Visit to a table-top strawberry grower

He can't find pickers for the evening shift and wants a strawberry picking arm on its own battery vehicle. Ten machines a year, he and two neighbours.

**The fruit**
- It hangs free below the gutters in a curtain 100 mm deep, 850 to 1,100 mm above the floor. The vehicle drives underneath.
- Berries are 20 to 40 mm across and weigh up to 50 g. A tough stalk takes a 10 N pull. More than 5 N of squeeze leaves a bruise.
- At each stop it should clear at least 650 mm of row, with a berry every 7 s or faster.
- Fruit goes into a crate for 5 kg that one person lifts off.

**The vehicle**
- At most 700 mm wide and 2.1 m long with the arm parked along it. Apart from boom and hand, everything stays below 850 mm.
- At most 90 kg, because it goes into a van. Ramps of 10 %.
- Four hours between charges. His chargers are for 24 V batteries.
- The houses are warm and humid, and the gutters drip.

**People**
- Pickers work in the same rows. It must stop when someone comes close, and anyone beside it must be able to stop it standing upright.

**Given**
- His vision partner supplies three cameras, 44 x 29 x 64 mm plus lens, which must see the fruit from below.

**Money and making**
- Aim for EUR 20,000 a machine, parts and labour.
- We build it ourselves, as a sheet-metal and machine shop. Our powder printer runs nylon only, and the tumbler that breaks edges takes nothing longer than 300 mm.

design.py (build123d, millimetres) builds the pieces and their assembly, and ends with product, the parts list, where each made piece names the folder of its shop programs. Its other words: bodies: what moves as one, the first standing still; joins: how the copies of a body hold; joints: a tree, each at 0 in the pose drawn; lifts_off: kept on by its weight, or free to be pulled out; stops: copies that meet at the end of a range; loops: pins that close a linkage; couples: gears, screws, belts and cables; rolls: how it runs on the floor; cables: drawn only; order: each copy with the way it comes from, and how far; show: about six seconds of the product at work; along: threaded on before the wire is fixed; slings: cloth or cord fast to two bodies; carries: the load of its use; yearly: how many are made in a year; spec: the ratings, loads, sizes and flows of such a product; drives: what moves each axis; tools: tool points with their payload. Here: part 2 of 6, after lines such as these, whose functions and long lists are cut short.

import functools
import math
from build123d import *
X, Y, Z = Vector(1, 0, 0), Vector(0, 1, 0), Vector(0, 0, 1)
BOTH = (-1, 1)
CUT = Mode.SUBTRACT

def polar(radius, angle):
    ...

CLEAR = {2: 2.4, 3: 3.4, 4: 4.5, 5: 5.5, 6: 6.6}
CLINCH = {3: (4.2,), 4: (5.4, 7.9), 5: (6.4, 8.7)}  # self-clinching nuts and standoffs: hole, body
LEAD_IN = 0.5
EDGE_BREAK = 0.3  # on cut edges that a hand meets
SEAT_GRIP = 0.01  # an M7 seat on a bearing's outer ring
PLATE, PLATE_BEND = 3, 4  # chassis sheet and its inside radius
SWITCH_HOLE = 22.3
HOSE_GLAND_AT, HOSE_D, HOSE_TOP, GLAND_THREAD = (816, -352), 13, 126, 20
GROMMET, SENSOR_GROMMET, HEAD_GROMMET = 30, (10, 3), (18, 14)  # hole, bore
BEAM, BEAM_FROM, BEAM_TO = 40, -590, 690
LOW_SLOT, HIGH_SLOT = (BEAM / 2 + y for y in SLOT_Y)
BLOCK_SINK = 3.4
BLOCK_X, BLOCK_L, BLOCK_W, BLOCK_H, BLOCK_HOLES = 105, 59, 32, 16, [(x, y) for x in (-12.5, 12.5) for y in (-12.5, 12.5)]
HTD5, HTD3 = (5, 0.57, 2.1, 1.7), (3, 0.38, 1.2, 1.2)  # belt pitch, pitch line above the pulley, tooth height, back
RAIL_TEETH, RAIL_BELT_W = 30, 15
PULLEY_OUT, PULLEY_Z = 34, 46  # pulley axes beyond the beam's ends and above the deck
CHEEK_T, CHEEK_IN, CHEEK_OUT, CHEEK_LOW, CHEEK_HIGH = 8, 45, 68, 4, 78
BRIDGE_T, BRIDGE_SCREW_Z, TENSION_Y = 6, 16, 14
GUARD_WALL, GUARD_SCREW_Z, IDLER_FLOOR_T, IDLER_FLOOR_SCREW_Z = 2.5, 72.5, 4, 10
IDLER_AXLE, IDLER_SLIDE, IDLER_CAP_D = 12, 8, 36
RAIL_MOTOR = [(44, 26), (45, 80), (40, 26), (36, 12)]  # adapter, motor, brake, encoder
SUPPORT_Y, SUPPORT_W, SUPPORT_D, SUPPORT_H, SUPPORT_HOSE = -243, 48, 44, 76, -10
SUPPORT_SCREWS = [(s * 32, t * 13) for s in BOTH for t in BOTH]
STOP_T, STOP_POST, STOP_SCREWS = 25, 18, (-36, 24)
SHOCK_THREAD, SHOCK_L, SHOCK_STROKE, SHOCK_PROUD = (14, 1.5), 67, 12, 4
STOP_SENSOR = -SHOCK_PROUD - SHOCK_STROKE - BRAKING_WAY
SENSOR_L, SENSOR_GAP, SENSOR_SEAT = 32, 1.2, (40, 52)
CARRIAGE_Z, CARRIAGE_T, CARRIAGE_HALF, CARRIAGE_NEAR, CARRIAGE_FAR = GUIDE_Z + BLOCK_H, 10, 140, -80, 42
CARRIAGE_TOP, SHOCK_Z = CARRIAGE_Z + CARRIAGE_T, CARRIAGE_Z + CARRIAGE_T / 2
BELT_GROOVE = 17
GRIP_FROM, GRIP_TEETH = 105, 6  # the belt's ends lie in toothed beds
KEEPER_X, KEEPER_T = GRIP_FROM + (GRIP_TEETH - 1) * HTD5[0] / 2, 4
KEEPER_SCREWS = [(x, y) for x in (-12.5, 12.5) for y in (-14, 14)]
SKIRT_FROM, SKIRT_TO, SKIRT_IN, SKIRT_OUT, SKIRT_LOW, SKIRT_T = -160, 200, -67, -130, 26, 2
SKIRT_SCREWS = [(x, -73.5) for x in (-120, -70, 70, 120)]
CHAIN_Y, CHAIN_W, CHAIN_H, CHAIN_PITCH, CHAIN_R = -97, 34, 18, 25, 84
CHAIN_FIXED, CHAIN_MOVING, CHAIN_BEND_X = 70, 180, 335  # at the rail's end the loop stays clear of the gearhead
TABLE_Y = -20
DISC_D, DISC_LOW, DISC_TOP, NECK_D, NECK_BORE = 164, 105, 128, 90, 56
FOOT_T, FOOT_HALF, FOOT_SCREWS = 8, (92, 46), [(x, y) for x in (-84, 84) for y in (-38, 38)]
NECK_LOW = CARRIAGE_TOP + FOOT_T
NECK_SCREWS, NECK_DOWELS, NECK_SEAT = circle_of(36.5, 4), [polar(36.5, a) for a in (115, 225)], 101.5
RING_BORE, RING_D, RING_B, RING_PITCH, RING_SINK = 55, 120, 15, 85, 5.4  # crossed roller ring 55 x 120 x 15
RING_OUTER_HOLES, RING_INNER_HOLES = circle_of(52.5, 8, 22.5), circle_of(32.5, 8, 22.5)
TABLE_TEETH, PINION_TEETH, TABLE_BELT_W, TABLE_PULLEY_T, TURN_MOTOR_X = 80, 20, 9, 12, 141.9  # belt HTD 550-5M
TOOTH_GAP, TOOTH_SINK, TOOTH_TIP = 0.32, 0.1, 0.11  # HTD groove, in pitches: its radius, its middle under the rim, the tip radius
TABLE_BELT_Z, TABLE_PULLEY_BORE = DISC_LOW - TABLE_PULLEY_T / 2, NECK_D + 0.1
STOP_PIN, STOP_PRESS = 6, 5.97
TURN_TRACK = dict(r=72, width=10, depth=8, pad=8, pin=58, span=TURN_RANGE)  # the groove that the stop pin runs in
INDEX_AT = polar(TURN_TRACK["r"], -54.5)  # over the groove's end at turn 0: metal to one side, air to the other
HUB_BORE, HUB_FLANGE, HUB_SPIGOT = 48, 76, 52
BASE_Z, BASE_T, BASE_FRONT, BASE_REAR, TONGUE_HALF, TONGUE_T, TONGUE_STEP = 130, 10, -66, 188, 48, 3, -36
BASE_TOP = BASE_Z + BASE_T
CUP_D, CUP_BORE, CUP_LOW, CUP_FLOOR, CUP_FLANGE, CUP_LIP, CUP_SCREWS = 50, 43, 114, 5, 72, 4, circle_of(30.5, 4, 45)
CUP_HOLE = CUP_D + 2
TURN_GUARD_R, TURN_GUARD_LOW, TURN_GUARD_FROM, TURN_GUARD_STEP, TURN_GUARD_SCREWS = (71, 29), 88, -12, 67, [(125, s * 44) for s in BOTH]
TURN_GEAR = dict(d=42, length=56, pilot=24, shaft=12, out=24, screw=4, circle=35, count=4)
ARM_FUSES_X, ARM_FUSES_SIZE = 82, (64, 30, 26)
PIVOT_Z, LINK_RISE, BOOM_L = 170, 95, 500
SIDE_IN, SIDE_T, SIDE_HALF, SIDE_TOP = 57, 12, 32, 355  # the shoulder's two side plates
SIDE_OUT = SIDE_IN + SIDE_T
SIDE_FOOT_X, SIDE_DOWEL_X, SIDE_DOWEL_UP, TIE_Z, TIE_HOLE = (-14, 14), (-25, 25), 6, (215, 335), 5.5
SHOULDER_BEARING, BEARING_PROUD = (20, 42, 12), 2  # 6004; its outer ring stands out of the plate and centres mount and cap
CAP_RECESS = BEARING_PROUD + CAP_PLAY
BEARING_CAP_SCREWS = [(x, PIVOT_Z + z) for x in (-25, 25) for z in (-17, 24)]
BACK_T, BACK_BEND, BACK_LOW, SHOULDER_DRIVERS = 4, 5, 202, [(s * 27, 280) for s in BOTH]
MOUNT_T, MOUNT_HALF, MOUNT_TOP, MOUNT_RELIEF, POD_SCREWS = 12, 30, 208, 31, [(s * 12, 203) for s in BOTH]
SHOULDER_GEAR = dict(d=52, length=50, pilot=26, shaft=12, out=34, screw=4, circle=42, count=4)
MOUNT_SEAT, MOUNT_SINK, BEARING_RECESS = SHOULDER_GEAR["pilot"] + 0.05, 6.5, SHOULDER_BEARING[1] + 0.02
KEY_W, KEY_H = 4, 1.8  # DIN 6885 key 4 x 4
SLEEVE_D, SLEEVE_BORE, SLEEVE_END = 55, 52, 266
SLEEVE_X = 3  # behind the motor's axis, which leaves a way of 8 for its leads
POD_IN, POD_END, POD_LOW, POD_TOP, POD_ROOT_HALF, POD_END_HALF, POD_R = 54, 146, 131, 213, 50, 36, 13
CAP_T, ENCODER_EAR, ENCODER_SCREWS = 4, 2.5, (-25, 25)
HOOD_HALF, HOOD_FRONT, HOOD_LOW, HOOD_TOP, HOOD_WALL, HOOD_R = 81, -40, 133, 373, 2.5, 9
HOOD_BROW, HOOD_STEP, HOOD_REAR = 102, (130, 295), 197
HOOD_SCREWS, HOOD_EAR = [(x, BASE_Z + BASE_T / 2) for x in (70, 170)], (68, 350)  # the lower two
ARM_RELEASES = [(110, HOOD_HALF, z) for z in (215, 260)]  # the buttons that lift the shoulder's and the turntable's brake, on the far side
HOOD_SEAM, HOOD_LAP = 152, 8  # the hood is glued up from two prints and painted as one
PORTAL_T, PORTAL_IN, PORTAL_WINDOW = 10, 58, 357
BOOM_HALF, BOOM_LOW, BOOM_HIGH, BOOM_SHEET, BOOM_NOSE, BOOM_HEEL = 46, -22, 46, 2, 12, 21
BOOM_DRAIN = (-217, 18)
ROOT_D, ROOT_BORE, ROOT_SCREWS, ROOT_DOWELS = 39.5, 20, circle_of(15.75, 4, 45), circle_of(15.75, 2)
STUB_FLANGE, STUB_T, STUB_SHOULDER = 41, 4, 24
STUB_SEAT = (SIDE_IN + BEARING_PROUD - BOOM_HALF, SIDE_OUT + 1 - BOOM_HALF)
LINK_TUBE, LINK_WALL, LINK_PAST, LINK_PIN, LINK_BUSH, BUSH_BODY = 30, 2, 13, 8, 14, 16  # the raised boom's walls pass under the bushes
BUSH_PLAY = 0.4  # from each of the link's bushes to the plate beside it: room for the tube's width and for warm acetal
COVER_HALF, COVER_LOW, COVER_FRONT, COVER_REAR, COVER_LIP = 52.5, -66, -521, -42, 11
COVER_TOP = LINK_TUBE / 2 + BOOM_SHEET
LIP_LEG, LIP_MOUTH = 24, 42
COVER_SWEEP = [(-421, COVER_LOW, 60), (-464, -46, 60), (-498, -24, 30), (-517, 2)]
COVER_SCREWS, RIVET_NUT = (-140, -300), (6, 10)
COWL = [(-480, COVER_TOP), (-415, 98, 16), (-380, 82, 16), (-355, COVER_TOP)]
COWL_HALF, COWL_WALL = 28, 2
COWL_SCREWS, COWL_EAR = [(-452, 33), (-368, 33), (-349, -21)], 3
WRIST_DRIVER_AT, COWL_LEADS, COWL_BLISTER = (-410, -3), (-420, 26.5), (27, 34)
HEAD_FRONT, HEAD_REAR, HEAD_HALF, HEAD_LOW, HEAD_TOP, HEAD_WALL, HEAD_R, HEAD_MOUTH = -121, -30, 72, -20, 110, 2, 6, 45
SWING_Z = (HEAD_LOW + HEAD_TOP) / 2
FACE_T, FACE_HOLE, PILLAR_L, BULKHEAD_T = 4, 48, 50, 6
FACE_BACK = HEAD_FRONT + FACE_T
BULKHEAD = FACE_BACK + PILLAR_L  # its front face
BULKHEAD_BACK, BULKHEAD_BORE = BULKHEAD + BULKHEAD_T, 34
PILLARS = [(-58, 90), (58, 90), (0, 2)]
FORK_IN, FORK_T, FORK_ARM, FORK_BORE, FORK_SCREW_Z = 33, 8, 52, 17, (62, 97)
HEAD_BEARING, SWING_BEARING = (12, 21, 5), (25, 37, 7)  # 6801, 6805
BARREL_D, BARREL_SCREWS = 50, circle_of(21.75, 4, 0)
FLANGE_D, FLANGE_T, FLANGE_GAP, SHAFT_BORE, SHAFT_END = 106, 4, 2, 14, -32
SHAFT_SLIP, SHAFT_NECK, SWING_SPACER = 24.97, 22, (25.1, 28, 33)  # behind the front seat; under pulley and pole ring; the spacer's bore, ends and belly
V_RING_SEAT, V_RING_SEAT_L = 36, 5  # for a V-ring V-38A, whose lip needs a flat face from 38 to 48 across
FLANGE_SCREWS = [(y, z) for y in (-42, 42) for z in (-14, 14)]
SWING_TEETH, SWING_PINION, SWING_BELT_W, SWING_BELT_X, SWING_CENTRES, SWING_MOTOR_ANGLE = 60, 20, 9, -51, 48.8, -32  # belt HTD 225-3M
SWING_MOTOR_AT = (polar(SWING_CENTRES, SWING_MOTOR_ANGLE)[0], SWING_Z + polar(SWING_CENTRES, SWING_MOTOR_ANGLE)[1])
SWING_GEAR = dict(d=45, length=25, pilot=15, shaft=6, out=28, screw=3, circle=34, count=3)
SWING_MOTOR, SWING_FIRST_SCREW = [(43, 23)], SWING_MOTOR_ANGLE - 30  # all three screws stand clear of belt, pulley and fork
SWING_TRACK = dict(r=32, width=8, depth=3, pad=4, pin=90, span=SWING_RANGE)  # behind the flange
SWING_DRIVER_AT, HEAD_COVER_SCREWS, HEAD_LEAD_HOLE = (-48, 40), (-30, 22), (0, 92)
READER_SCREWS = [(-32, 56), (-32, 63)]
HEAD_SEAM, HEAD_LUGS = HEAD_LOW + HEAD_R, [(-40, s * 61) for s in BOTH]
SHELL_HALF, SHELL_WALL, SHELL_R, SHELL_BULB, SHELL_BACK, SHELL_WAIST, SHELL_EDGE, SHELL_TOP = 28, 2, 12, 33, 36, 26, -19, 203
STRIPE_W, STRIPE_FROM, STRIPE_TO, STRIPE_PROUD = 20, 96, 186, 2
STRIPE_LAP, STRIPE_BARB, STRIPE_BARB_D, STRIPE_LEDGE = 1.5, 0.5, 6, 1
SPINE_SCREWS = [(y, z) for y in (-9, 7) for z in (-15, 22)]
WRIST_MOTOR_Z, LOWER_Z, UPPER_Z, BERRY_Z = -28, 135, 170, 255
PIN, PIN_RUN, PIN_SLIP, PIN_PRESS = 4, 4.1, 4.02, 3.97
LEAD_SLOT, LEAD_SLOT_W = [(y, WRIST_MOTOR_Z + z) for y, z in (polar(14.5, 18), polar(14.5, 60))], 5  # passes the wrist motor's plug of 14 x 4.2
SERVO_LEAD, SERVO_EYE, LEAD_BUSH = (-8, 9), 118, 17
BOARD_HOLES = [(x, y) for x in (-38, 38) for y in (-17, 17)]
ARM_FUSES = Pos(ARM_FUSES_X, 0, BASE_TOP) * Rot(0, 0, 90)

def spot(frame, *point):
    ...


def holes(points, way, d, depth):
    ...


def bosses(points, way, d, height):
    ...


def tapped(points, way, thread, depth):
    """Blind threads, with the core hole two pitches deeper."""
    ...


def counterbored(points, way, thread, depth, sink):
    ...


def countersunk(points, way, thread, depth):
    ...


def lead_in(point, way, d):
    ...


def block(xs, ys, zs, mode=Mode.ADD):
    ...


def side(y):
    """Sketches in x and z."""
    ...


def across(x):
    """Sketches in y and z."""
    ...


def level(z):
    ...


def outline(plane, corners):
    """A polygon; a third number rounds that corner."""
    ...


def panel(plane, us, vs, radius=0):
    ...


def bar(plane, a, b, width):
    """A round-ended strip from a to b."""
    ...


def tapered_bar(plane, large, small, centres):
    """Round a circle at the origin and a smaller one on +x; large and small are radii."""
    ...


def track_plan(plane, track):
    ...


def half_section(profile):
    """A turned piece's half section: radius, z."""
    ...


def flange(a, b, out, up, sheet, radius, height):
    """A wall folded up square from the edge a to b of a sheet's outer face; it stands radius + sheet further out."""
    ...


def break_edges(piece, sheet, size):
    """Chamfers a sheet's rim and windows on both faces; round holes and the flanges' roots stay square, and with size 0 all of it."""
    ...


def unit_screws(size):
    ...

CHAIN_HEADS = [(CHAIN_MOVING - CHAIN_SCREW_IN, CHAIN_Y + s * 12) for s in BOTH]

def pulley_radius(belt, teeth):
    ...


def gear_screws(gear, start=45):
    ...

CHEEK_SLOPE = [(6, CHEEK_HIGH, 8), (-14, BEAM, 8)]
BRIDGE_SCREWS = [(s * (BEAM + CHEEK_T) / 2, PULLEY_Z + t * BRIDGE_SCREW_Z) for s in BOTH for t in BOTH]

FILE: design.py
def make_end_bridge():
    """Closes a pulley housing; at the idler it bears the two tension screws."""
    half = BEAM / 2 + CHEEK_T + 1
    with BuildPart() as bridge:
        extrude(panel(across(CHEEK_OUT), (-half, half), (CHEEK_LOW, CHEEK_HIGH + 1), 4), BRIDGE_T)
        holes([(CHEEK_OUT, *p) for p in BRIDGE_SCREWS + [(s * TENSION_Y, PULLEY_Z) for s in BOTH] + [(0, GUARD_SCREW_Z), (0, IDLER_FLOOR_SCREW_Z)]], X, CLEAR[4], BRIDGE_T)
    return bridge.part


def make_pulley_guard():
    """Lies flush between the cheeks and keeps fingers out of the belt's nip."""
    (brow, _, radius), (toe, _, _) = CHEEK_SLOPE
    t, half, low = GUARD_WALL, BEAM / 2 - 0.3, BEAM + 0.3
    with BuildPart() as guard:
        extrude(outline(side(-half), [(toe, low), (toe + t + 0.5, low), (brow + t / 2, CHEEK_HIGH - t, radius - t), (CHEEK_OUT, CHEEK_HIGH - t), (CHEEK_OUT, CHEEK_HIGH), (brow, CHEEK_HIGH, radius)]), 2 * half, dir=Y)
        block((CHEEK_OUT - 10, CHEEK_OUT), (-6, 6), (GUARD_SCREW_Z - 5, CHEEK_HIGH - 1))
        block((toe, brow + 6), (-RAIL_BELT_W / 2 - 2, RAIL_BELT_W / 2 + 2), (BELT_LAND - 4, BELT_LAND + 3.5), CUT)
        holes([(CHEEK_OUT, 0, GUARD_SCREW_Z)], -X, 5, 8)
    return guard.part


def make_idler_floor():
    """Closes the idler's housing from below, where it overhangs the deck."""
    with BuildPart() as floor:
        block((1, CHEEK_OUT), (0.3 - BEAM / 2, BEAM / 2 - 0.3), (CHEEK_LOW, CHEEK_LOW + IDLER_FLOOR_T))
        block((CHEEK_OUT - 10, CHEEK_OUT), (-6, 6), (CHEEK_LOW, IDLER_FLOOR_SCREW_Z + 5))
        holes([(CHEEK_OUT, 0, IDLER_FLOOR_SCREW_Z)], -X, 5, 8)
    return floor.part


def make_idler_axle():
    r, half = IDLER_AXLE / 2 - 0.025, BEAM / 2 + CHEEK_T
    with BuildPart() as axle:
        revolve(half_section([(0, -half), (r - 1, -half), (r, 1 - half), (r, half - 1), (r - 1, half), (0, half)]), Axis.Z)
        holes([(r, 0, s * TENSION_Y) for s in BOTH], -X, 4, IDLER_AXLE)
        for s in BOTH:
            tapped([(0, 0, s * half)], -s * Z, 5, 8)
    return axle.part


def make_idler_cap():
    """Covers the axle's slot in the cheek."""
    with BuildPart() as cap:
        bosses([(0, 0, 0)], Z, IDLER_CAP_D, PLATE)
        holes([(0, 0, 0)], Z, CLEAR[5], PLATE)
    return cap.part


def make_stop_block():
    """Carries a shock absorber at the carriage's height and, a braking way ahead of it, a switch under the carriage."""
    (low, high), nose = SENSOR_SEAT, STOP_SENSOR - 10
    toe, heel = (x + s * 10 for x, s in zip(STOP_SCREWS, BOTH))
    with BuildPart() as stop:
        extrude(outline(side(-STOP_T / 2), [(toe, BEAM / 2, 3), (heel, BEAM / 2, 3), (heel, 34, 3), (STOP_POST, 50, 6), (STOP_POST, SHOCK_Z + 13, 3), (0, SHOCK_Z + 13, 3), (0, high, 6), (nose, high, 3), (nose, low, 3), (toe, low, 6)]), STOP_T, dir=Y)
        holes([(x, -STOP_T / 2, HIGH_SLOT) for x in STOP_SCREWS], Y, CLEAR[5], STOP_T)
        holes([(0, 0, SHOCK_Z)], X, SHOCK_THREAD[0], STOP_POST)
        holes([(STOP_SENSOR, 0, high)], -Z, 8, high - low)
    return stop.part


def make_motor_support():
    """Closes the rail motor's rear and leads its wires into the hose."""
    with BuildPart() as support:
        extrude(panel(level(0), (-SUPPORT_W / 2 - 15, SUPPORT_W / 2 + 15), (-SUPPORT_D / 2, SUPPORT_D / 2), 6), 5)
        extrude(outline(side(-SUPPORT_D / 2), [(-SUPPORT_W / 2, 0), (SUPPORT_W / 2, 0), (SUPPORT_W / 2, SUPPORT_H, 14), (-SUPPORT_W / 2, SUPPORT_H, 14)]), SUPPORT_D, dir=Y)
        bosses([(0, SUPPORT_HOSE, SUPPORT_H - 1)], Z, HOSE_D + 7, 9)
        holes([(0, SUPPORT_D / 2, PULLEY_Z)], -Y, RAIL_MOTOR[2][0] + 1, SUPPORT_D - 3)
        holes([(0, SUPPORT_HOSE, PULLEY_Z)], Z, HOSE_D + 0.5, SUPPORT_H)
        extrude(panel(level(0), (-18, 18), (-16, 16), 4), 21, mode=CUT)
        holes([(*p, 0) for p in SUPPORT_SCREWS], Z, CLEAR[4], 5)
    return support.part


# ---- Carriage
BELT_LAND = PULLEY_Z + pulley_radius(HTD5, RAIL_TEETH)  # where the upper run's teeth begin
BED_FLOOR, BED_CORNER = BELT_LAND - HTD5[2] - 0.2, 1.3
HARNESS_SLOT = [(2, TABLE_Y - 6), (36, TABLE_Y - 34)]


def belt_beds():
    """From and to in x: the pockets for the belt's teeth, the middle and the two runs."""
    teeth = [GRIP_FROM + k * HTD5[0] for k in range(GRIP_TEETH)]
    half = [(x - 1.6, x + 1.6) for x in teeth] + [(teeth[-1] + 3.4, CARRIAGE_HALF + 5)]
    return [(-b, -a) for a, b in half[::-1]] + [(3.4 - GRIP_FROM, GRIP_FROM - 3.4)] + half


def make_carriage():
    groove = (-BELT_GROOVE / 2, BELT_GROOVE / 2)
    with BuildPart() as plate:
        extrude(panel(level(CARRIAGE_Z), (-CARRIAGE_HALF, CARRIAGE_HALF), (CARRIAGE_NEAR, CARRIAGE_FAR), 4), CARRIAGE_T)
        block((-CARRIAGE_HALF, CARRIAGE_HALF), groove, (BELT_LAND, CARRIAGE_TOP), CUT)
        for bed in belt_beds():
            extrude(panel(level(BED_FLOOR), bed, groove, BED_CORNER), CARRIAGE_T, mode=CUT)
        for s in BOTH:
            counterbored([(s * BLOCK_X + x, y, CARRIAGE_TOP) for x, y in BLOCK_HOLES], -Z, 3, CARRIAGE_T, BLOCK_SINK)
            holes([(s * KEEPER_X + x, y, CARRIAGE_Z) for x, y in KEEPER_SCREWS], Z, 4, CARRIAGE_T)
            extrude(panel(level(CARRIAGE_Z), (s * 96, s * 130), (-62, -28), 8), CARRIAGE_T, mode=CUT)
        extrude(bar(level(CARRIAGE_Z), *HARNESS_SLOT, 16), CARRIAGE_T, mode=CUT)
        holes([(x, TABLE_Y + y, CARRIAGE_Z) for x, y in FOOT_SCREWS], Z, 5, CARRIAGE_T)
        holes([(x, TABLE_Y + y, CARRIAGE_Z) for x, y in NECK_DOWELS], Z, PIN_RUN, CARRIAGE_T)
        holes([(*p, CARRIAGE_Z) for p in SKIRT_SCREWS], Z, 4, CARRIAGE_T)
    return plate.part


def make_belt_keeper():
    """Holds a belt end down in its toothed bed."""
    with BuildPart() as keeper:
        extrude(panel(level(0), (-19, 19), (-21, 21), 3), KEEPER_T)
        holes([(*p, 0) for p in KEEPER_SCREWS], Z, CLEAR[4], KEEPER_T)
    return keeper.part


def make_skirt(edge=EDGE_BREAK):
    """Covers the harness and carries the drag chain's moving end."""
    top, r = CARRIAGE_TOP + SKIRT_T, 2 * SKIRT_T
    with BuildPart() as skirt:
        extrude(outline(level(CARRIAGE_TOP), [(SKIRT_FROM, SKIRT_OUT + r), (SKIRT_TO, SKIRT_OUT + r), (SKIRT_TO, SKIRT_IN, 4), (SKIRT_FROM, SKIRT_IN, 4)]), SKIRT_T)
        flange((SKIRT_FROM, SKIRT_OUT + r, top), (SKIRT_TO, SKIRT_OUT + r, top), -Y, -Z, SKIRT_T, SKIRT_T, top - SKIRT_LOW)
        extrude(bar(level(CARRIAGE_TOP), (CHAIN_MOVING - 68, CHAIN_Y), (CHAIN_MOVING - 34, CHAIN_Y), 15), SKIRT_T, mode=CUT)
        holes([(*p, top) for p in SKIRT_SCREWS], -Z, CLEAR[4], SKIRT_T)
        holes([(*p, top) for p in CHAIN_HEADS], -Z, CLINCH[4][0], SKIRT_T)
        break_edges(skirt, SKIRT_T, edge)
    return skirt.part


# ---- Turntable
RING_SEAT = DISC_TOP - RING_B


def make_turntable_foot():
    """Its four screws lie outside the disc, so the whole arm lifts off the carriage and the belt passes over it."""
    with BuildPart() as foot:
        extrude(panel(level(CARRIAGE_TOP), *[(-half, half) for half in FOOT_HALF], 8), FOOT_T)
        holes([(0, 0, CARRIAGE_TOP)], Z, NECK_BORE, FOOT_T)
        holes([(*p, CARRIAGE_TOP) for p in FOOT_SCREWS], Z, CLEAR[5], FOOT_T)
        holes([(*p, CARRIAGE_TOP) for p in NECK_SCREWS], Z, 5, FOOT_T)
        holes([(*p, CARRIAGE_TOP) for p in NECK_DOWELS], Z, PIN_PRESS, FOOT_T)
    return foot.part


def make_turntable_disc():
    c, neck, rim, seat = LEAD_IN, NECK_D / 2, DISC_D / 2, RING_D / 2
    with BuildPart() as disc:
        revolve(half_section([(NECK_BORE / 2 + c, NECK_LOW), (neck - c, NECK_LOW), (neck, NECK_LOW + c), (neck, DISC_LOW), (rim - 1, DISC_LOW), (rim, DISC_LOW + 1), (rim, DISC_TOP - 1), (rim - 1, DISC_TOP),
                              (seat + c, DISC_TOP), (seat, DISC_TOP - c), (seat, RING_SEAT), (neck + 2, RING_SEAT), (neck + 2, RING_SEAT - 2), (NECK_BORE / 2, RING_SEAT - 2), (NECK_BORE / 2, NECK_LOW + c)]), Axis.Z)
        counterbored([(*p, RING_SEAT - 2) for p in NECK_SCREWS], -Z, 5, RING_SEAT - NECK_LOW, RING_SEAT - 2 - NECK_SEAT)
        holes([(*p, RING_SEAT) for p in RING_OUTER_HOLES], -Z, CLEAR[5], RING_SEAT - DISC_LOW)
        holes([(*p, NECK_LOW) for p in NECK_DOWELS], Z, PIN_RUN, 10)
        extrude(track_plan(level(DISC_TOP), TURN_TRACK), -TURN_TRACK["depth"], mode=CUT)
        holes([(0, TURN_TRACK["r"] + 1, DISC_TOP)], -Z, CLEAR[5], DISC_TOP - DISC_LOW)  # drains the groove
    return disc.part


def pulley_plan(z, belt, teeth):
    """HTD grooves: a round root that flares into a tip radius on each side."""
    rim, pitch = pulley_radius(belt, teeth), belt[0]
    with BuildSketch(level(z)) as plan:
        Circle(rim)
        with PolarLocations(rim - TOOTH_SINK * pitch, teeth):
            Circle(TOOTH_GAP * pitch, mode=CUT)
        fillet(plan.vertices(), TOOTH_TIP * pitch)
    return plan.sketch


def make_turntable_pulley():
    """80 teeth HTD 5M. It stands still, and the motor's pinion walks round it on the belt."""
    with BuildPart() as pulley:
        extrude(pulley_plan(0, HTD5, TABLE_TEETH), TABLE_PULLEY_T)
        holes([(0, 0, 0)], Z, TABLE_PULLEY_BORE, TABLE_PULLEY_T)
        lead_in((0, 0, TABLE_PULLEY_T), -Z, TABLE_PULLEY_BORE)
        holes([(*p, 0) for p in RING_OUTER_HOLES], Z, 5, TABLE_PULLEY_T)
    return pulley.part


def make_turntable_hub():
    """Centres the base plate on the bearing's inner ring."""
    c, bore, low, high = LEAD_IN, HUB_BORE / 2, RING_BORE / 2 - 0.02, HUB_SPIGOT / 2 - 0.02
    with BuildPart() as hub:
        revolve(half_section([(bore + c, DISC_TOP - 6), (low - c, DISC_TOP - 6), (low, DISC_TOP - 6 + c), (low, DISC_TOP), (HUB_FLANGE / 2, DISC_TOP), (HUB_FLANGE / 2, BASE_Z), (high, BASE_Z),
                              (high, BASE_Z + 5 - c), (high - c, BASE_Z + 5), (bore + c, BASE_Z + 5), (bore, BASE_Z + 5 - c), (bore, DISC_TOP - 6 + c)]), Axis.Z)
        holes([(*p, DISC_TOP) for p in RING_INNER_HOLES], Z, CLEAR[5], BASE_Z - DISC_TOP)
    return hub.part


SIDE_FEET, SIDE_DOWELS = ([(x, s * (SIDE_IN + SIDE_T / 2)) for x in xs for s in BOTH] for xs in (SIDE_FOOT_X, SIDE_DOWEL_X))
TURN_PIN_AT = polar(TURN_TRACK["r"], TURN_TRACK["pin"])
ARM_FUSES_SCREWS = [spot(ARM_FUSES, *p) for p in unit_screws(ARM_FUSES_SIZE)]
BASE_HALF = HOOD_HALF - HOOD_WALL


def make_shoulder_base():
    half = [(BASE_FRONT, TONGUE_HALF, 8), (-SIDE_HALF, TONGUE_HALF, 6), (-SIDE_HALF, SIDE_OUT), (52, SIDE_OUT, 6), (60, BASE_HALF, 6), (BASE_REAR, BASE_HALF, 8)]
    with BuildPart() as base:
        extrude(outline(level(BASE_Z), half + [(x, -y, *r) for x, y, *r in half[::-1]]), BASE_T)
        block((BASE_FRONT, TONGUE_STEP), (-SIDE_OUT, SIDE_OUT), (BASE_Z + TONGUE_T, BASE_TOP), CUT)
        holes([(0, 0, BASE_Z)], Z, HUB_SPIGOT, BASE_T)
        lead_in((0, 0, BASE_Z), Z, HUB_SPIGOT)
        counterbored([(*p, BASE_TOP) for p in RING_INNER_HOLES], -Z, 5, BASE_T, 5.5)
        counterbored([(*p, BASE_Z) for p in SIDE_FEET], Z, 5, BASE_T, 5.5)
        holes([(TURN_MOTOR_X, 0, BASE_Z)], Z, CUP_HOLE, BASE_T)
        holes([(TURN_MOTOR_X + x, y, BASE_Z) for x, y in CUP_SCREWS], Z, 4, BASE_T)
        holes([(*p, BASE_Z) for p in TURN_GUARD_SCREWS], Z, CLEAR[4], BASE_T)
        holes([(*INDEX_AT, BASE_Z)], Z, 8, BASE_T)
        holes([(*TURN_PIN_AT, BASE_Z)], Z, STOP_PRESS, BASE_T)
        holes([(*p, BASE_Z) for p in SIDE_DOWELS], Z, PIN_PRESS, BASE_T)
        holes(ARM_FUSES_SCREWS, -Z, 4, BASE_T)
        for s in BOTH:
            tapped([(x, s * BASE_HALF, z) for x, z in HOOD_SCREWS], -s * Y, 3, 7)
    return base.part


def make_motor_cup():
    """Lets the turntable motor down to its belt; the play in its holes tightens the belt."""
    c, top = LEAD_IN, BASE_TOP + CUP_LIP
    with BuildPart() as cup:
        revolve(half_section([(TURN_GEAR["pilot"] / 2 + 0.03, CUP_LOW), (CUP_D / 2 - c, CUP_LOW), (CUP_D / 2, CUP_LOW + c), (CUP_D / 2, BASE_TOP), (CUP_FLANGE / 2, BASE_TOP), (CUP_FLANGE / 2, top - c), (CUP_FLANGE / 2 - c, top),
                              (CUP_BORE / 2 + c, top), (CUP_BORE / 2, top - c), (CUP_BORE / 2, CUP_LOW + CUP_FLOOR), (TURN_GEAR["pilot"] / 2 + 0.03, CUP_LOW + CUP_FLOOR)]), Axis.Z)
        holes([(*p, CUP_LOW) for p in gear_screws(TURN_GEAR)], Z, CLEAR[4], CUP_FLOOR)
        holes([(*p, BASE_TOP) for p in CUP_SCREWS], Z, 5.5, CUP_LIP)
    return cup.part


def turn_guard_plan(z, inset):
    """Round both pulleys, as the belt runs."""
    return tapered_bar(level(z), *[r - inset for r in TURN_GUARD_R], TURN_MOTOR_X)


def make_turn_guard():
    """A pan under the shoulder round belt and pinion; it slides on from behind."""
    high, gap = BASE_Z - TURN_GUARD_LOW, 2
    with BuildPart() as guard:
        extrude(turn_guard_plan(TURN_GUARD_LOW, 0), high)
        for x, y in TURN_GUARD_SCREWS:
            extrude(bar(level(BASE_Z), (x, y), (x, y / 2), 12), -9)
        extrude(turn_guard_plan(TURN_GUARD_LOW + GUARD_WALL, GUARD_WALL), high, mode=CUT)
        block((-DISC_D, TURN_GUARD_STEP), (-DISC_D, DISC_D), (DISC_LOW - gap / 2, BASE_Z), CUT)  # its walls step down under the disc, and end at their full thickness
        holes([(0, 0, TURN_GUARD_LOW)], Z, NECK_D + 2 * gap, high)
        block((-DISC_D, 0), (-NECK_D / 2 - gap, NECK_D / 2 + gap), (0, BASE_Z), CUT)
        block((-DISC_D, TURN_GUARD_FROM), (-DISC_D, DISC_D), (0, BASE_Z), CUT)
        holes([(*p, BASE_Z) for p in TURN_GUARD_SCREWS], -Z, 5, 7.5)
    return guard.part

# ---- Shoulder
def make_side_plate():
    """Carries one shoulder bearing and one end of the levelling link's pin."""
    y = -SIDE_T / 2
    with BuildPart() as plate:
        extrude(outline(side(y), [(-SIDE_HALF, BASE_TOP), (SIDE_HALF, BASE_TOP), (SIDE_HALF, SIDE_TOP, 4), (-SIDE_HALF, SIDE_TOP, 4)]), SIDE_T, dir=Y)
        holes([(0, y, PIVOT_Z)], Y, SHOULDER_BEARING[1] - SEAT_GRIP, SIDE_T)
        holes([(0, y, PIVOT_Z + LINK_RISE)], Y, LINK_PIN, SIDE_T)
        for s in BOTH:
            lead_in((0, s * y, PIVOT_Z), s * Y, SHOULDER_BEARING[1] - SEAT_GRIP)
        holes([(x, y, z) for x, z in BEARING_CAP_SCREWS], Y, 4, SIDE_T)
        holes([(SIDE_HALF, 0, z) for z in TIE_Z], -X, TIE_HOLE, 2 * SIDE_HALF)
        tapped([(x, 0, BASE_TOP) for x in SIDE_FOOT_X], Z, 5, 9)
        holes([(x, 0, BASE_TOP) for x in SIDE_DOWEL_X], Z, PIN_SLIP, SIDE_DOWEL_UP + 0.5)
        holes([(x, 0, BASE_TOP) for x in SIDE_DOWEL_X], Z, PIN_SLIP - 0.17, SIDE_DOWEL_UP + 2.5)
    return plate.part


TIES = [(s * (SIDE_IN + SIDE_T / 2), z) for s in BOTH for z in TIE_Z]


def make_back_plate():
    """The dark wall behind the boom; it ties the side plates, cools two drivers and holds the hood's top by two ears."""
    half, (x, z) = BASE_HALF - BACK_T - BACK_BEND, HOOD_EAR
    with BuildPart() as plate:
        extrude(panel(across(SIDE_HALF), (-half, half), (BACK_LOW, HOOD_TOP - 8), 6), BACK_T)
        for s in BOTH:
            flange(*[(SIDE_HALF, s * half, z + t * 7) for t in BOTH], s * Y, X, BACK_T, BACK_BEND, x + 8 - SIDE_HALF)
        holes([(x, -BASE_HALF, z)], Y, 3, 2 * BASE_HALF)
        holes([(SIDE_HALF, *p) for p in TIES], X, CLEAR[4], BACK_T)
        holes([(SIDE_HALF, y + v, z + u) for y, z in SHOULDER_DRIVERS for u, v in BOARD_HOLES], X, 3, BACK_T)
    return plate.part


def make_portal():
    """The lime frame round the boom's window."""
    half, top, front = BASE_HALF - 0.2, HOOD_TOP - HOOD_WALL - 0.2, -SIDE_HALF - PORTAL_T
    with BuildPart() as portal:
        extrude(outline(across(front), [(-half, POD_LOW + 3, 3), (-PORTAL_IN, POD_LOW + 3, 3), (-PORTAL_IN, PORTAL_WINDOW, 10), (PORTAL_IN, PORTAL_WINDOW, 10), (PORTAL_IN, POD_LOW + 3, 3), (half, POD_LOW + 3, 3),
                                        (half, top, HOOD_R - HOOD_WALL), (-half, top, HOOD_R - HOOD_WALL)]), PORTAL_T)
        fillet(portal.faces().sort_by(Axis.X)[0].edges(), 1.5)
        holes([(-SIDE_HALF, *p) for p in TIES], -X, 5, 8)
    return portal.part


def hood_body(inset):
    lean = math.atan2(HOOD_STEP[0] - HOOD_BROW, HOOD_TOP - HOOD_STEP[1])
    slant = inset * (1 / math.cos(lean) - math.tan(lean))
    with BuildPart() as body:
        extrude(outline(side(inset - HOOD_HALF), [(HOOD_FRONT - 20 - inset, HOOD_LOW - 20 - inset), (HOOD_REAR - inset, HOOD_LOW - 20 - inset), (HOOD_REAR - inset, HOOD_STEP[1] - inset, 12 - inset),
                                                  (HOOD_STEP[0] - slant, HOOD_STEP[1] - inset, 6 + inset), (HOOD_BROW - slant, HOOD_TOP - inset, 16 - inset), (HOOD_FRONT - 20 - inset, HOOD_TOP - inset)]), 2 * (HOOD_HALF - inset), dir=Y)
        rims = [e for f in body.faces().filter_by(Axis.Y) for e in f.edges()]
        fillet([e for e in rims if e.center().Z > HOOD_LOW and e.center().X > HOOD_FRONT], HOOD_R - inset)
    return body.part


@functools.cache
def hood_shell():
    with BuildPart() as hood:
        add(hood_body(0))
        add(hood_body(HOOD_WALL), mode=CUT)
        block((HOOD_FRONT, HOOD_REAR + 1), (-100, 100), (BASE_Z + 0.5, HOOD_TOP + 1), Mode.INTERSECT)
        extrude(outline(side(-HOOD_HALF - 1), [(HOOD_FRONT - 1, 0), (POD_ROOT_HALF - 5, 0), (POD_ROOT_HALF - 5, MOUNT_TOP + 1.5, 6), (HOOD_FRONT - 1, MOUNT_TOP + 1.5)]), 8, dir=Y, mode=CUT)
        holes([(x, -HOOD_HALF, z) for x, z in [*HOOD_SCREWS, HOOD_EAR]], Y, CLEAR[3], 2 * HOOD_HALF)
        holes(ARM_RELEASES, -Y, SWITCH_HOLE, HOOD_WALL)
    return hood.part


def behind_seam(play):
    """The room of the hood's tail, with the inner half of the lap."""
    with BuildPart() as room:
        add(hood_body(HOOD_WALL / 2 + play))
        block((HOOD_SEAM - HOOD_LAP + play, HOOD_SEAM + 1), (-100, 100), (0, HOOD_TOP), Mode.INTERSECT)
        block((HOOD_SEAM, HOOD_REAR + 1), (-100, 100), (0, HOOD_TOP))
    return room.part


def make_hood():
    with BuildPart() as hood:
        add(hood_shell())
        add(behind_seam(-0.05), mode=CUT)
    return hood.part


def make_hood_tail():
    with BuildPart() as tail:
        add(hood_shell())
        add(behind_seam(0.05), mode=Mode.INTERSECT)
    return tail.part


def bearing_recess(s, depth):
    holes([(0, s * SIDE_OUT, PIVOT_Z)], s * Y, BEARING_RECESS, depth)
    lead_in((0, s * SIDE_OUT, PIVOT_Z), s * Y, BEARING_RECESS)


def make_motor_mount():
    """Sits on the near bearing's outer ring, and so holds the shoulder's gearhead in line with the pivot."""
    with BuildPart() as mount:
        extrude(panel(side(-SIDE_OUT), (-MOUNT_HALF, MOUNT_HALF), (BASE_TOP, MOUNT_TOP), 4), MOUNT_T, dir=-Y)
        holes([(0, -SIDE_OUT, PIVOT_Z)], -Y, MOUNT_SEAT, MOUNT_T)
        lead_in((0, -SIDE_OUT - MOUNT_T, PIVOT_Z), Y, MOUNT_SEAT)
        holes([(0, -SIDE_OUT, PIVOT_Z)], -Y, MOUNT_RELIEF, BEARING_PROUD + 1.5)
        bearing_recess(-1, BEARING_PROUD)
        counterbored([(x, -SIDE_OUT, PIVOT_Z + z) for x, z in gear_screws(SHOULDER_GEAR, 0)], -Y, 4, MOUNT_T, MOUNT_SINK)
        holes([(x, -SIDE_OUT, z) for x, z in BEARING_CAP_SCREWS], -Y, CLEAR[4], MOUNT_T)
        holes([(x, -SIDE_OUT, z) for x, z in POD_SCREWS], -Y, 3, MOUNT_T)
    return mount.part


def make_bearing_cap():
    """Closes the far bearing and carries the output encoder."""
    with BuildPart() as cap:
        extrude(panel(side(SIDE_OUT), (-MOUNT_HALF, MOUNT_HALF), (PIVOT_Z - MOUNT_HALF + 0.5, PIVOT_Z + MOUNT_HALF), 4), CAP_T, dir=Y)
        holes([(0, SIDE_OUT, PIVOT_Z)], Y, MOUNT_RELIEF, CAP_T)
        bearing_recess(1, CAP_RECESS)
        holes([(x, SIDE_OUT, z) for x, z in BEARING_CAP_SCREWS], Y, CLEAR[4], CAP_T)
        holes([(x, SIDE_OUT, PIVOT_Z) for x in ENCODER_SCREWS], Y, 3, CAP_T)
    return cap.part


def pod_body(inset):
    rows = [(POD_IN - inset, POD_ROOT_HALF), (HOOD_HALF, POD_ROOT_HALF), (POD_END - inset, POD_END_HALF)]
    with BuildPart() as body:
        loft([panel(side(-y), (inset - half, half - inset), (POD_LOW + inset, POD_TOP - inset), POD_R - inset) for y, half in rows], ruled=True)
        fillet(body.faces().sort_by(Axis.Y)[0].edges(), 6 - inset)
    return body.part


def make_motor_pod():
    """The lime bracket round the shoulder's gearhead."""
    face = -SIDE_OUT - MOUNT_T
    with BuildPart() as pod:
        add(pod_body(0))
        add(pod_body(HOOD_WALL), mode=CUT)
        block((-SIDE_HALF - PORTAL_T - 0.4, 100), (-HOOD_HALF - 0.4, 0), (0, 300), CUT)
        bosses([(x, face, z) for x, z in POD_SCREWS], -Y, 10, POD_END + face - 1)
        for x, z in POD_SCREWS:
            block((x - 2, x + 2), (face - 1, 4 - POD_END), (z, POD_TOP - 1))
        holes([(x, -POD_END, z) for x, z in POD_SCREWS], Y, CLEAR[3], POD_END + face)
        holes([(x, -POD_END, z) for x, z in POD_SCREWS], Y, 6.5, POD_END + face - 4)
        bosses([(SLEEVE_X, 1 - POD_END, PIVOT_Z)], Y, SLEEVE_D + 4, 5)
        holes([(SLEEVE_X, -POD_END, PIVOT_Z)], Y, SLEEVE_D + 0.1, 5)
        holes([(SLEEVE_X, -POD_END, PIVOT_Z)], Y, SLEEVE_BORE + 0.5, 8)
    return pod.part


SLEEVE_L = SLEEVE_END - POD_END + 5


def make_motor_sleeve():
    with BuildPart() as sleeve:
        with BuildSketch():
            Circle(SLEEVE_D / 2)
            Circle(SLEEVE_BORE / 2, mode=CUT)
        extrude(amount=SLEEVE_L)
    return sleeve.part


def make_sleeve_cap():
    r, plug = SLEEVE_D / 2, SLEEVE_BORE / 2 - 0.05
    with BuildPart() as cap:
        revolve(half_section([(0, -4), (plug - LEAD_IN, -4), (plug, LEAD_IN - 4), (plug, 0), (r, 0), (r, 2), (r - 1, 3), (0, 3)]), Axis.Z)
    return cap.part


# ---- Boom
BOOM_IN, BOOM_FLOOR = BOOM_HALF - BOOM_SHEET, BOOM_LOW + BOOM_SHEET


def make_boom():
    t, r = BOOM_SHEET, 2 * BOOM_SHEET
    front, rear = -BOOM_L - BOOM_NOSE, 11
    with BuildPart() as boom:
        block((front, rear), (r - BOOM_HALF, BOOM_HALF - r), (BOOM_LOW, BOOM_LOW + t))
        for s in BOTH:
            flange((front, s * (BOOM_HALF - r), BOOM_LOW), (rear, s * (BOOM_HALF - r), BOOM_LOW), s * Y, Z, t, t, r + 1)
            extrude(outline(side(s * BOOM_IN), [(front, BOOM_LOW + r), (rear, BOOM_LOW + r), (BOOM_HEEL, -9, 8), (BOOM_HEEL, 10, 12), (-14, BOOM_HIGH, 12), (front + 3, BOOM_HIGH, 8), (front, 0, 40)]), t, dir=s * Y)
        holes([(0, -BOOM_HALF, 0)], Y, ROOT_BORE + 0.3, 2 * BOOM_HALF)
        holes([(x, -BOOM_HALF, z) for x, z in ROOT_SCREWS], Y, CLEAR[4], 2 * BOOM_HALF)
        holes([(x, -BOOM_HALF, z) for x, z in ROOT_DOWELS], Y, PIN_RUN, 2 * BOOM_HALF)
        holes([(-BOOM_L, -BOOM_HALF, 0)], Y, CLEAR[6], 2 * BOOM_HALF)
        holes([(*BOOM_DRAIN, BOOM_LOW)], Z, 6, t)
    return boom.part


def make_boom_root():
    """Spans the channel at the pivot and takes both stub shafts."""
    c, r, bore = LEAD_IN, ROOT_D / 2, ROOT_BORE / 2
    with BuildPart() as root:
        revolve(half_section([(bore + c, -BOOM_IN), (r - 1.2, -BOOM_IN), (r, 1.2 - BOOM_IN), (r, BOOM_IN - 1.2), (r - 1.2, BOOM_IN), (bore + c, BOOM_IN), (bore, BOOM_IN - c), (bore, c - BOOM_IN)]), Axis.Z)
        for s in BOTH:
            tapped([(*p, s * BOOM_IN) for p in ROOT_SCREWS], -s * Z, 4, 12)
            holes([(*p, s * BOOM_IN) for p in ROOT_DOWELS], -s * Z, PIN_PRESS, 10)
            holes([(*p, s * BOOM_IN) for p in ROOT_DOWELS], -s * Z, PIN_PRESS - 0.17, 12)
    return root.part


def make_stub_shaft():
    """z = 0 lies on the boom's side. The near one takes the gearhead's keyed shaft, the far one the encoder's magnet."""
    c, bore, seat, spigot = LEAD_IN, SHOULDER_GEAR["shaft"] / 2, SHOULDER_BEARING[0] / 2, ROOT_BORE / 2 - 0.02
    shoulder, end = STUB_SEAT
    with BuildPart() as stub:
        revolve(half_section([(bore, -5), (spigot - c, -5), (spigot, c - 5), (spigot, 0), (STUB_FLANGE / 2, 0), (STUB_FLANGE / 2, STUB_T), (STUB_SHOULDER / 2, STUB_T), (STUB_SHOULDER / 2, shoulder),
                              (seat, shoulder), (seat, end - c), (seat - c, end), (bore + c, end), (bore, end - c)]), Axis.Z)
        block((0, bore + KEY_H), (-KEY_W / 2, KEY_W / 2), (-5, end), CUT)
        holes([(*p, 0) for p in ROOT_SCREWS], Z, CLEAR[4], STUB_T)
        holes([(*p, 0) for p in ROOT_DOWELS], Z, PIN_RUN, STUB_T)
    return stub.part


def make_level_link():
    """The parallelogram's upper link, which keeps the head level."""
    half = LINK_TUBE / 2
    with BuildPart() as link:
        with BuildSketch(across(LINK_PAST)):
            Rectangle(LINK_TUBE, LINK_TUBE)
            Rectangle(LINK_TUBE - 2 * LINK_WALL, LINK_TUBE - 2 * LINK_WALL, mode=CUT)
        extrude(amount=-BOOM_L - 2 * LINK_PAST)
        holes([(x, -half, 0) for x in (0, -BOOM_L)], Y, LINK_BUSH, LINK_TUBE)
        holes([(x, 0, half) for x in COVER_SCREWS], -Z, RIVET_NUT[0], LINK_WALL)
    return link.part


def link_bush(gap):
    """z = 0 lies on the link's side; it spaces the link from the plate beside it."""
    c, r, bore, body, end = LEAD_IN, LINK_BUSH / 2 + 0.02, LINK_PIN / 2, BUSH_BODY / 2, gap - LINK_TUBE / 2 - BUSH_PLAY
    with BuildPart() as bush:
        revolve(half_section([(bore, -6), (r - c, -6), (r, c - 6), (r, 0), (body, 0), (body, end - c), (body - c, end), (bore, end)]), Axis.Z)
    return bush.part


def make_shoulder_bush():
    return link_bush(SIDE_IN)


def make_head_bush():
    return link_bush(FORK_IN)


CLIP_GROOVE, CLIP_T = 6, 0.7  # DIN 6799 6


def link_pin(half):
    c, r, groove = LEAD_IN, LINK_PIN / 2 - 0.025, CLIP_GROOVE / 2
    end = [(r, half + 0.1), (groove, half + 0.1), (groove, half + 0.9), (r, half + 0.9), (r, half + 3 - c), (r - c, half + 3), (0, half + 3)]
    with BuildPart() as pin:
        revolve(half_section([(u, -v) for u, v in end[::-1]] + end), Axis.Z)
    return pin.part


def make_shoulder_pin():
    return link_pin(SIDE_OUT)


def make_head_pin():
    return link_pin(FORK_IN + FORK_T)


def make_boom_cover(edge=EDGE_BREAK):
    """Rides on the levelling link and slides over the lime channel."""
    t, r = BOOM_SHEET, 2 * BOOM_SHEET
    front, half = COVER_FRONT + r, COVER_HALF - r
    with BuildPart() as cover:
        block((front, COVER_REAR), (-half, half), (COVER_TOP - t, COVER_TOP))
        flange((front, 1 - half, COVER_TOP), (front, half - 1, COVER_TOP), -X, -Z, t, t, LIP_LEG)
        extrude(panel(across(COVER_FRONT), (-LIP_MOUTH, LIP_MOUTH), (COVER_LOW, COVER_TOP - COVER_LIP), 5), t, mode=CUT)
        for s in BOTH:
            flange((front + 1, s * half, COVER_TOP), (COVER_REAR, s * half, COVER_TOP), s * Y, -Z, t, t, r + 1)
            extrude(outline(side(s * COVER_HALF), [(front + 1, COVER_TOP - r), (COVER_REAR, COVER_TOP - r), (COVER_REAR, COVER_LOW, 5), *COVER_SWEEP[:-1], (front + 1, COVER_SWEEP[-1][1], 12)]), t, dir=-s * Y)
        holes([(x, 0, COVER_TOP) for x in COVER_SCREWS], -Z, CLEAR[4], t)
        holes([(*p, COVER_TOP) for p in COWL_SCREWS], -Z, CLINCH[4][0], t)
        holes([(WRIST_DRIVER_AT[0] + x, WRIST_DRIVER_AT[1] + y, COVER_TOP) for x, y in BOARD_HOLES], -Z, CLINCH[3][0], t)
        holes([(*COWL_LEADS, COVER_TOP)], -Z, HEAD_GROMMET[0], t)
        break_edges(cover, t, edge)
    return cover.part


def cowl_blister(inset):
    """Covers the leads' grommet on the far side."""
    r, high = COWL_BLISTER[0] / 2 - inset, COWL_BLISTER[1] - inset
    return Pos(*COWL_LEADS, COVER_TOP) * turned([(0, 0), (r, 0), (r, high, 10 - inset), (0, high)])


def make_cowl():
    """The dark hump on the boom: it houses the wrist's driver, and comes off from outside."""
    with BuildPart() as hump:
        extrude(outline(side(-COWL_HALF), COWL), 2 * COWL_HALF, dir=Y)
        fillet([e for f in hump.faces().filter_by(Axis.Y) for e in f.edges() if e.center().Z > COVER_TOP + 1], 6)
    room = hump.part - offset(hump.part, -COWL_WALL, openings=hump.faces().sort_by(Axis.Z)[0])
    with BuildPart() as cowl:
        add([hump.part, cowl_blister(0)])
        for x, y in COWL_SCREWS:
            extrude(bar(level(COVER_TOP), (x, y), (x - 8, y / 2), 10), COWL_EAR)
        add([room, cowl_blister(COWL_WALL)], mode=CUT)
        holes([(*p, COVER_TOP) for p in COWL_SCREWS], Z, CLEAR[4], COWL_EAR)
    return cowl.part


# ---- Head
def head_section(x, inset):
    return panel(across(x), (inset - HEAD_HALF, HEAD_HALF - inset), (HEAD_LOW + inset, HEAD_TOP - inset), HEAD_R - inset)


def head_shell():
    with BuildPart() as shell:
        extrude(head_section(HEAD_FRONT, 0), HEAD_REAR - HEAD_FRONT)
        fillet(shell.faces().sort_by(Axis.X)[-1].edges(), 2)
        extrude(head_section(HEAD_FRONT, HEAD_WALL), HEAD_REAR - HEAD_FRONT - HEAD_WALL, mode=CUT)
        block((HEAD_REAR - HEAD_WALL, HEAD_REAR), (-HEAD_MOUTH, HEAD_MOUTH), (HEAD_LOW + HEAD_WALL, HEAD_TOP - HEAD_WALL), CUT)
    return shell.part


def make_head_cover():
    """Lifts off upward, with the arm left whole, and bares the swing belt and its driver."""
    low = HEAD_LOW + HEAD_WALL
    with BuildPart() as cover:
        add(head_shell())
        block((HEAD_FRONT, HEAD_REAR), (-HEAD_HALF, HEAD_HALF), (HEAD_LOW, HEAD_SEAM + 0.3), CUT)
        bosses([(*p, low) for p in HEAD_LUGS], Z, 9, 14)
        for x, y in HEAD_LUGS:
            block((x - 3, x + 3), (y, math.copysign(HEAD_HALF - 1, y)), (HEAD_SEAM + 0.3, low + 14))
        holes([(*p, low) for p in HEAD_LUGS], Z, 4, 7)
    return cover.part


HEAD_FLOOR_SCREWS = [(BULKHEAD + BULKHEAD_T / 2, y, HEAD_LOW) for y in HEAD_COVER_SCREWS] + [(*p, HEAD_LOW) for p in HEAD_LUGS]


def make_head_floor():
    with BuildPart() as floor:
        add(head_shell())
        block((HEAD_FRONT, HEAD_REAR), (-HEAD_HALF, HEAD_HALF), (HEAD_SEAM, HEAD_TOP), CUT)
        holes(HEAD_FLOOR_SCREWS, Z, CLEAR[3], HEAD_WALL)
    return floor.part


def swing_track():
    return track_plan(Plane((HEAD_FRONT, 0, SWING_Z), Y, X), SWING_TRACK)


def make_face_plate():
    with BuildPart() as plate:
        extrude(head_section(HEAD_FRONT, HEAD_WALL + 0.3), FACE_T)
        holes([(HEAD_FRONT, 0, SWING_Z)], X, FACE_HOLE, FACE_T)
        holes([(HEAD_FRONT, *p) for p in PILLARS[:2]], X, CLEAR[4], FACE_T)
        countersunk([(HEAD_FRONT, *PILLARS[2])], X, 4, FACE_T)
        extrude(swing_track(), SWING_TRACK["depth"], mode=CUT)
    return plate.part


FORK_SCREWS = [(s * (FORK_IN + FORK_T / 2), z) for s in BOTH for z in FORK_SCREW_Z]
SWING_MOTOR_SCREWS = [(SWING_MOTOR_AT[0] + y, SWING_MOTOR_AT[1] + z) for y, z in gear_screws(SWING_GEAR, SWING_FIRST_SCREW)]


def make_bulkhead():
    """The head's backbone; the motor's slots tighten the belt."""
    dy, dz = polar(1, SWING_MOTOR_ANGLE)
    with BuildPart() as plate:
        extrude(panel(across(BULKHEAD), (HEAD_WALL + 0.3 - HEAD_HALF, HEAD_HALF - HEAD_WALL - 0.3), (HEAD_LOW + HEAD_WALL, HEAD_TOP - HEAD_WALL - 0.4), HEAD_R), BULKHEAD_T)
        holes([(BULKHEAD, 0, SWING_Z)], X, BULKHEAD_BORE, BULKHEAD_T)
        holes([(BULKHEAD, *HEAD_LEAD_HOLE)], X, HEAD_GROMMET[0], BULKHEAD_T)
        holes([(BULKHEAD, y, SWING_Z + z) for y, z in BARREL_SCREWS], X, CLEAR[3], BULKHEAD_T)
        holes([(BULKHEAD, *p) for p in PILLARS + FORK_SCREWS], X, CLEAR[4], BULKHEAD_T)
        holes([(BULKHEAD, SWING_DRIVER_AT[0] + v, SWING_DRIVER_AT[1] + u) for u, v in BOARD_HOLES], X, 3, BULKHEAD_T)
        for (y, z), width in [(SWING_MOTOR_AT, SWING_GEAR["pilot"] + 0.3)] + [(p, CLEAR[3]) for p in SWING_MOTOR_SCREWS]:
            extrude(bar(across(BULKHEAD), (y - dy, z - dz), (y + dy, z + dz), width), BULKHEAD_T, mode=CUT)
        tapped([(BULKHEAD + BULKHEAD_T / 2, y, HEAD_LOW + HEAD_WALL) for y in HEAD_COVER_SCREWS], Z, 3, 7)
    return plate.part


def make_far_fork():
    """One of the two plates that hang the head on boom and link."""
    nose, top = -28, HEAD_TOP - HEAD_WALL - 1
    with BuildPart() as fork:
        extrude(outline(side(FORK_IN), [(BULKHEAD_BACK, FORK_ARM), (nose, FORK_ARM, 6), (nose, 22, 10), (-15, 4, 10), (-15, -15, 14.5), (15, -15, 14.5), (15, top, 12), (-12, top, 12), (-12, 90, 4), (-28, 90, 4), (-38, top, 4), (BULKHEAD_BACK, top)]), FORK_T, dir=Y)
        holes([(0, FORK_IN, 0)], Y, HEAD_BEARING[1] - SEAT_GRIP, HEAD_BEARING[2])
        lead_in((0, FORK_IN, 0), Y, HEAD_BEARING[1] - SEAT_GRIP)
        holes([(0, FORK_IN, 0)], Y, FORK_BORE, FORK_T)
        holes([(0, FORK_IN, LINK_RISE)], Y, LINK_PIN, FORK_T)
        holes([(x, FORK_IN, z) for x, z in READER_SCREWS], Y, CLEAR[3], FORK_T)
        tapped([(BULKHEAD_BACK, FORK_IN + FORK_T / 2, z) for z in FORK_SCREW_Z], X, 4, 12)
    return fork.part


def make_near_fork():
    with BuildPart() as fork:
        add(make_far_fork())
        mirror(about=Plane.XZ, mode=Mode.REPLACE)
    return fork.part


def make_head_axle():
    c, r = LEAD_IN, HEAD_BEARING[0] / 2
    half = [(r - c, BOOM_IN), (r, BOOM_IN - c), (r, FORK_IN), (r + 1, FORK_IN)]
    with BuildPart() as axle:
        revolve(half_section([(0, BOOM_IN), *half, *[(u, -v) for u, v in half[::-1]], (0, -BOOM_IN)]), Axis.Z)
        for s in BOTH:
            tapped([(0, 0, s * BOOM_IN)], -s * Z, 6, 13)
    return axle.part


def make_swing_barrel():
    """Both swing bearings sit in it; z = 0 lies on the face plate."""
    c, r, seat, b = LEAD_IN, BARREL_D / 2, (SWING_BEARING[1] - SEAT_GRIP) / 2, SWING_BEARING[2]
    half = [(r, c), (r - c, 0), (seat + 0.3, 0), (seat, 0.3), (seat, b), (BULKHEAD_BORE / 2, b)]
    with BuildPart() as barrel:
        revolve(half_section(half + [(u, PILLAR_L - v) for u, v in half[::-1]]), Axis.Z)
        tapped([(*p, PILLAR_L) for p in BARREL_SCREWS], -Z, 3, 8)
    return barrel.part


def make_swing_spacer():
    """Between the two inner rings: it backs the front one while the shaft is pressed in, and its belly centres it in the barrel till then."""
    bore, end, belly = (d / 2 for d in SWING_SPACER)
    length, half = PILLAR_L - 2 * SWING_BEARING[2], [(belly, 3 + belly - end), (end, 3), (end, 0), (bore + 0.3, 0), (bore, 0.3)]
    with BuildPart() as spacer:
        revolve(half_section(half + [(u, length - v) for u, v in half[::-1]]), Axis.Z)
    return spacer.part


SHAFT_FRONT = HEAD_FRONT - FLANGE_GAP - FLANGE_T
SWING_PIN_AT = polar(SWING_TRACK["r"], SWING_TRACK["pin"])  # the stop pin, whose front end clocks the link
HUB_L, SET_DIMPLE = 7, (4.2, 1)  # of the bought pulleys; the seat for a set screw
FLANGED_TEETH = 48  # larger pulleys have no flanges, so that a closed belt slips on and off sideways
SWING_SET_X = SWING_BELT_X + SWING_BELT_W / 2 + 1.5 + HUB_L / 2


def make_swing_shaft():
    """Hollow for the wrist's leads; its z is the head's x. Only the front bearing's seat is a press fit: all behind it slips through both rings."""
    c, r, slip, neck, bore, rim = LEAD_IN, SWING_BEARING[0] / 2, SHAFT_SLIP / 2, SHAFT_NECK / 2, SHAFT_BORE / 2, FLANGE_D / 2
    seat, step = FACE_BACK + SWING_BEARING[2], SWING_BELT_X - SWING_BELT_W / 2 - 0.5
    back, seal = SHAFT_FRONT + FLANGE_T, V_RING_SEAT / 2
    land = back + V_RING_SEAT_L
    with BuildPart() as shaft:
        revolve(half_section([(bore + 1, SHAFT_FRONT), (rim - c, SHAFT_FRONT), (rim, SHAFT_FRONT + c), (rim, back), (seal, back), (seal, land - c), (seal - c, land), (r + 2, land), (r + 2, FACE_BACK), (r, FACE_BACK),
                              (r, seat), (slip, seat + c), (slip, BULKHEAD), (r - 0.55, BULKHEAD), (r - 0.55, BULKHEAD + 1.3), (slip, BULKHEAD + 1.3),  # groove for DIN 471 25
                              (slip, step - c), (slip - c, step), (neck, step), (neck, SHAFT_END - c), (neck - c, SHAFT_END), (bore + 1, SHAFT_END), (bore, SHAFT_END - 1), (bore, SHAFT_FRONT + 1)]), Axis.Z)
        holes([(*p, SHAFT_FRONT) for p in FLANGE_SCREWS], Z, 4, FLANGE_T)
        holes([(*SWING_PIN_AT, SHAFT_FRONT)], Z, STOP_PRESS, FLANGE_T)
        holes([(0, neck, SWING_SET_X)], -Y, *SET_DIMPLE)
    return shaft.part


# ---- Swing link
def make_link_plate():
    with BuildPart() as plate:
        bosses([(SHELL_HALF, 0, 0)], X, FLANGE_D - 4, FLANGE_T)
        holes([(SHELL_HALF, 0, 0)], X, LEAD_BUSH, FLANGE_T)
        holes([(SHELL_HALF, *p) for p in FLANGE_SCREWS], X, CLEAR[4], FLANGE_T)
        holes([(SHELL_HALF, *SWING_PIN_AT)], X, STOP_PIN + 0.1, FLANGE_T)
        countersunk([(SHELL_HALF + FLANGE_T, *p) for p in SPINE_SCREWS], -X, 4, FLANGE_T)
    return plate.part


@functools.cache
def link_body(inset):
    """The swing link's outer form, before its side and top are opened: a bulb round the motor, a waist, a straight back."""
    bulb, top = SHELL_BULB - inset, SHELL_TOP + 40 + inset
    with BuildPart() as body:
        with BuildSketch(across(inset - SHELL_HALF)):
            with BuildLine():
                ThreePointArc((-bulb, WRIST_MOTOR_Z), (0, WRIST_MOTOR_Z - bulb), (bulb, WRIST_MOTOR_Z))
                run = [(bulb, WRIST_MOTOR_Z), (SHELL_WAIST - inset, 42), (SHELL_BACK - inset, 104)]
                for a, b in zip(run, run[1:]):
                    middle = ((a[0] + b[0]) / 2, (a[1] + b[1]) / 2)
                    TangentArc(a, middle, tangent=(0, 1))
                    TangentArc(b, middle, tangent=(0, -1))
                Polyline(run[-1], (SHELL_BACK - inset, top), (-bulb, top), (-bulb, WRIST_MOTOR_Z))
            make_face()
        extrude(amount=2 * (SHELL_HALF - inset), dir=X)
        fillet([e for f in body.faces().filter_by(Axis.X) for e in f.edges() if e.center().Z < top - 1], SHELL_R - inset)
    return body.part


def lead_slot(x, depth):
    extrude(bar(across(x), *LEAD_SLOT, LEAD_SLOT_W), depth, mode=CUT)


STRIPE_ENDS = [(0, STRIPE_FROM + STRIPE_W / 2), (0, STRIPE_TO - STRIPE_W / 2)]
STRIPE_WINDOW = STRIPE_W - 2 * STRIPE_LAP
STRIPE_BARBS = [(STRIPE_LEDGE - SHELL_HALF, y, z + s * ((STRIPE_WINDOW - STRIPE_BARB_D) / 2 + STRIPE_BARB)) for s, (y, z) in zip(BOTH, STRIPE_ENDS)]
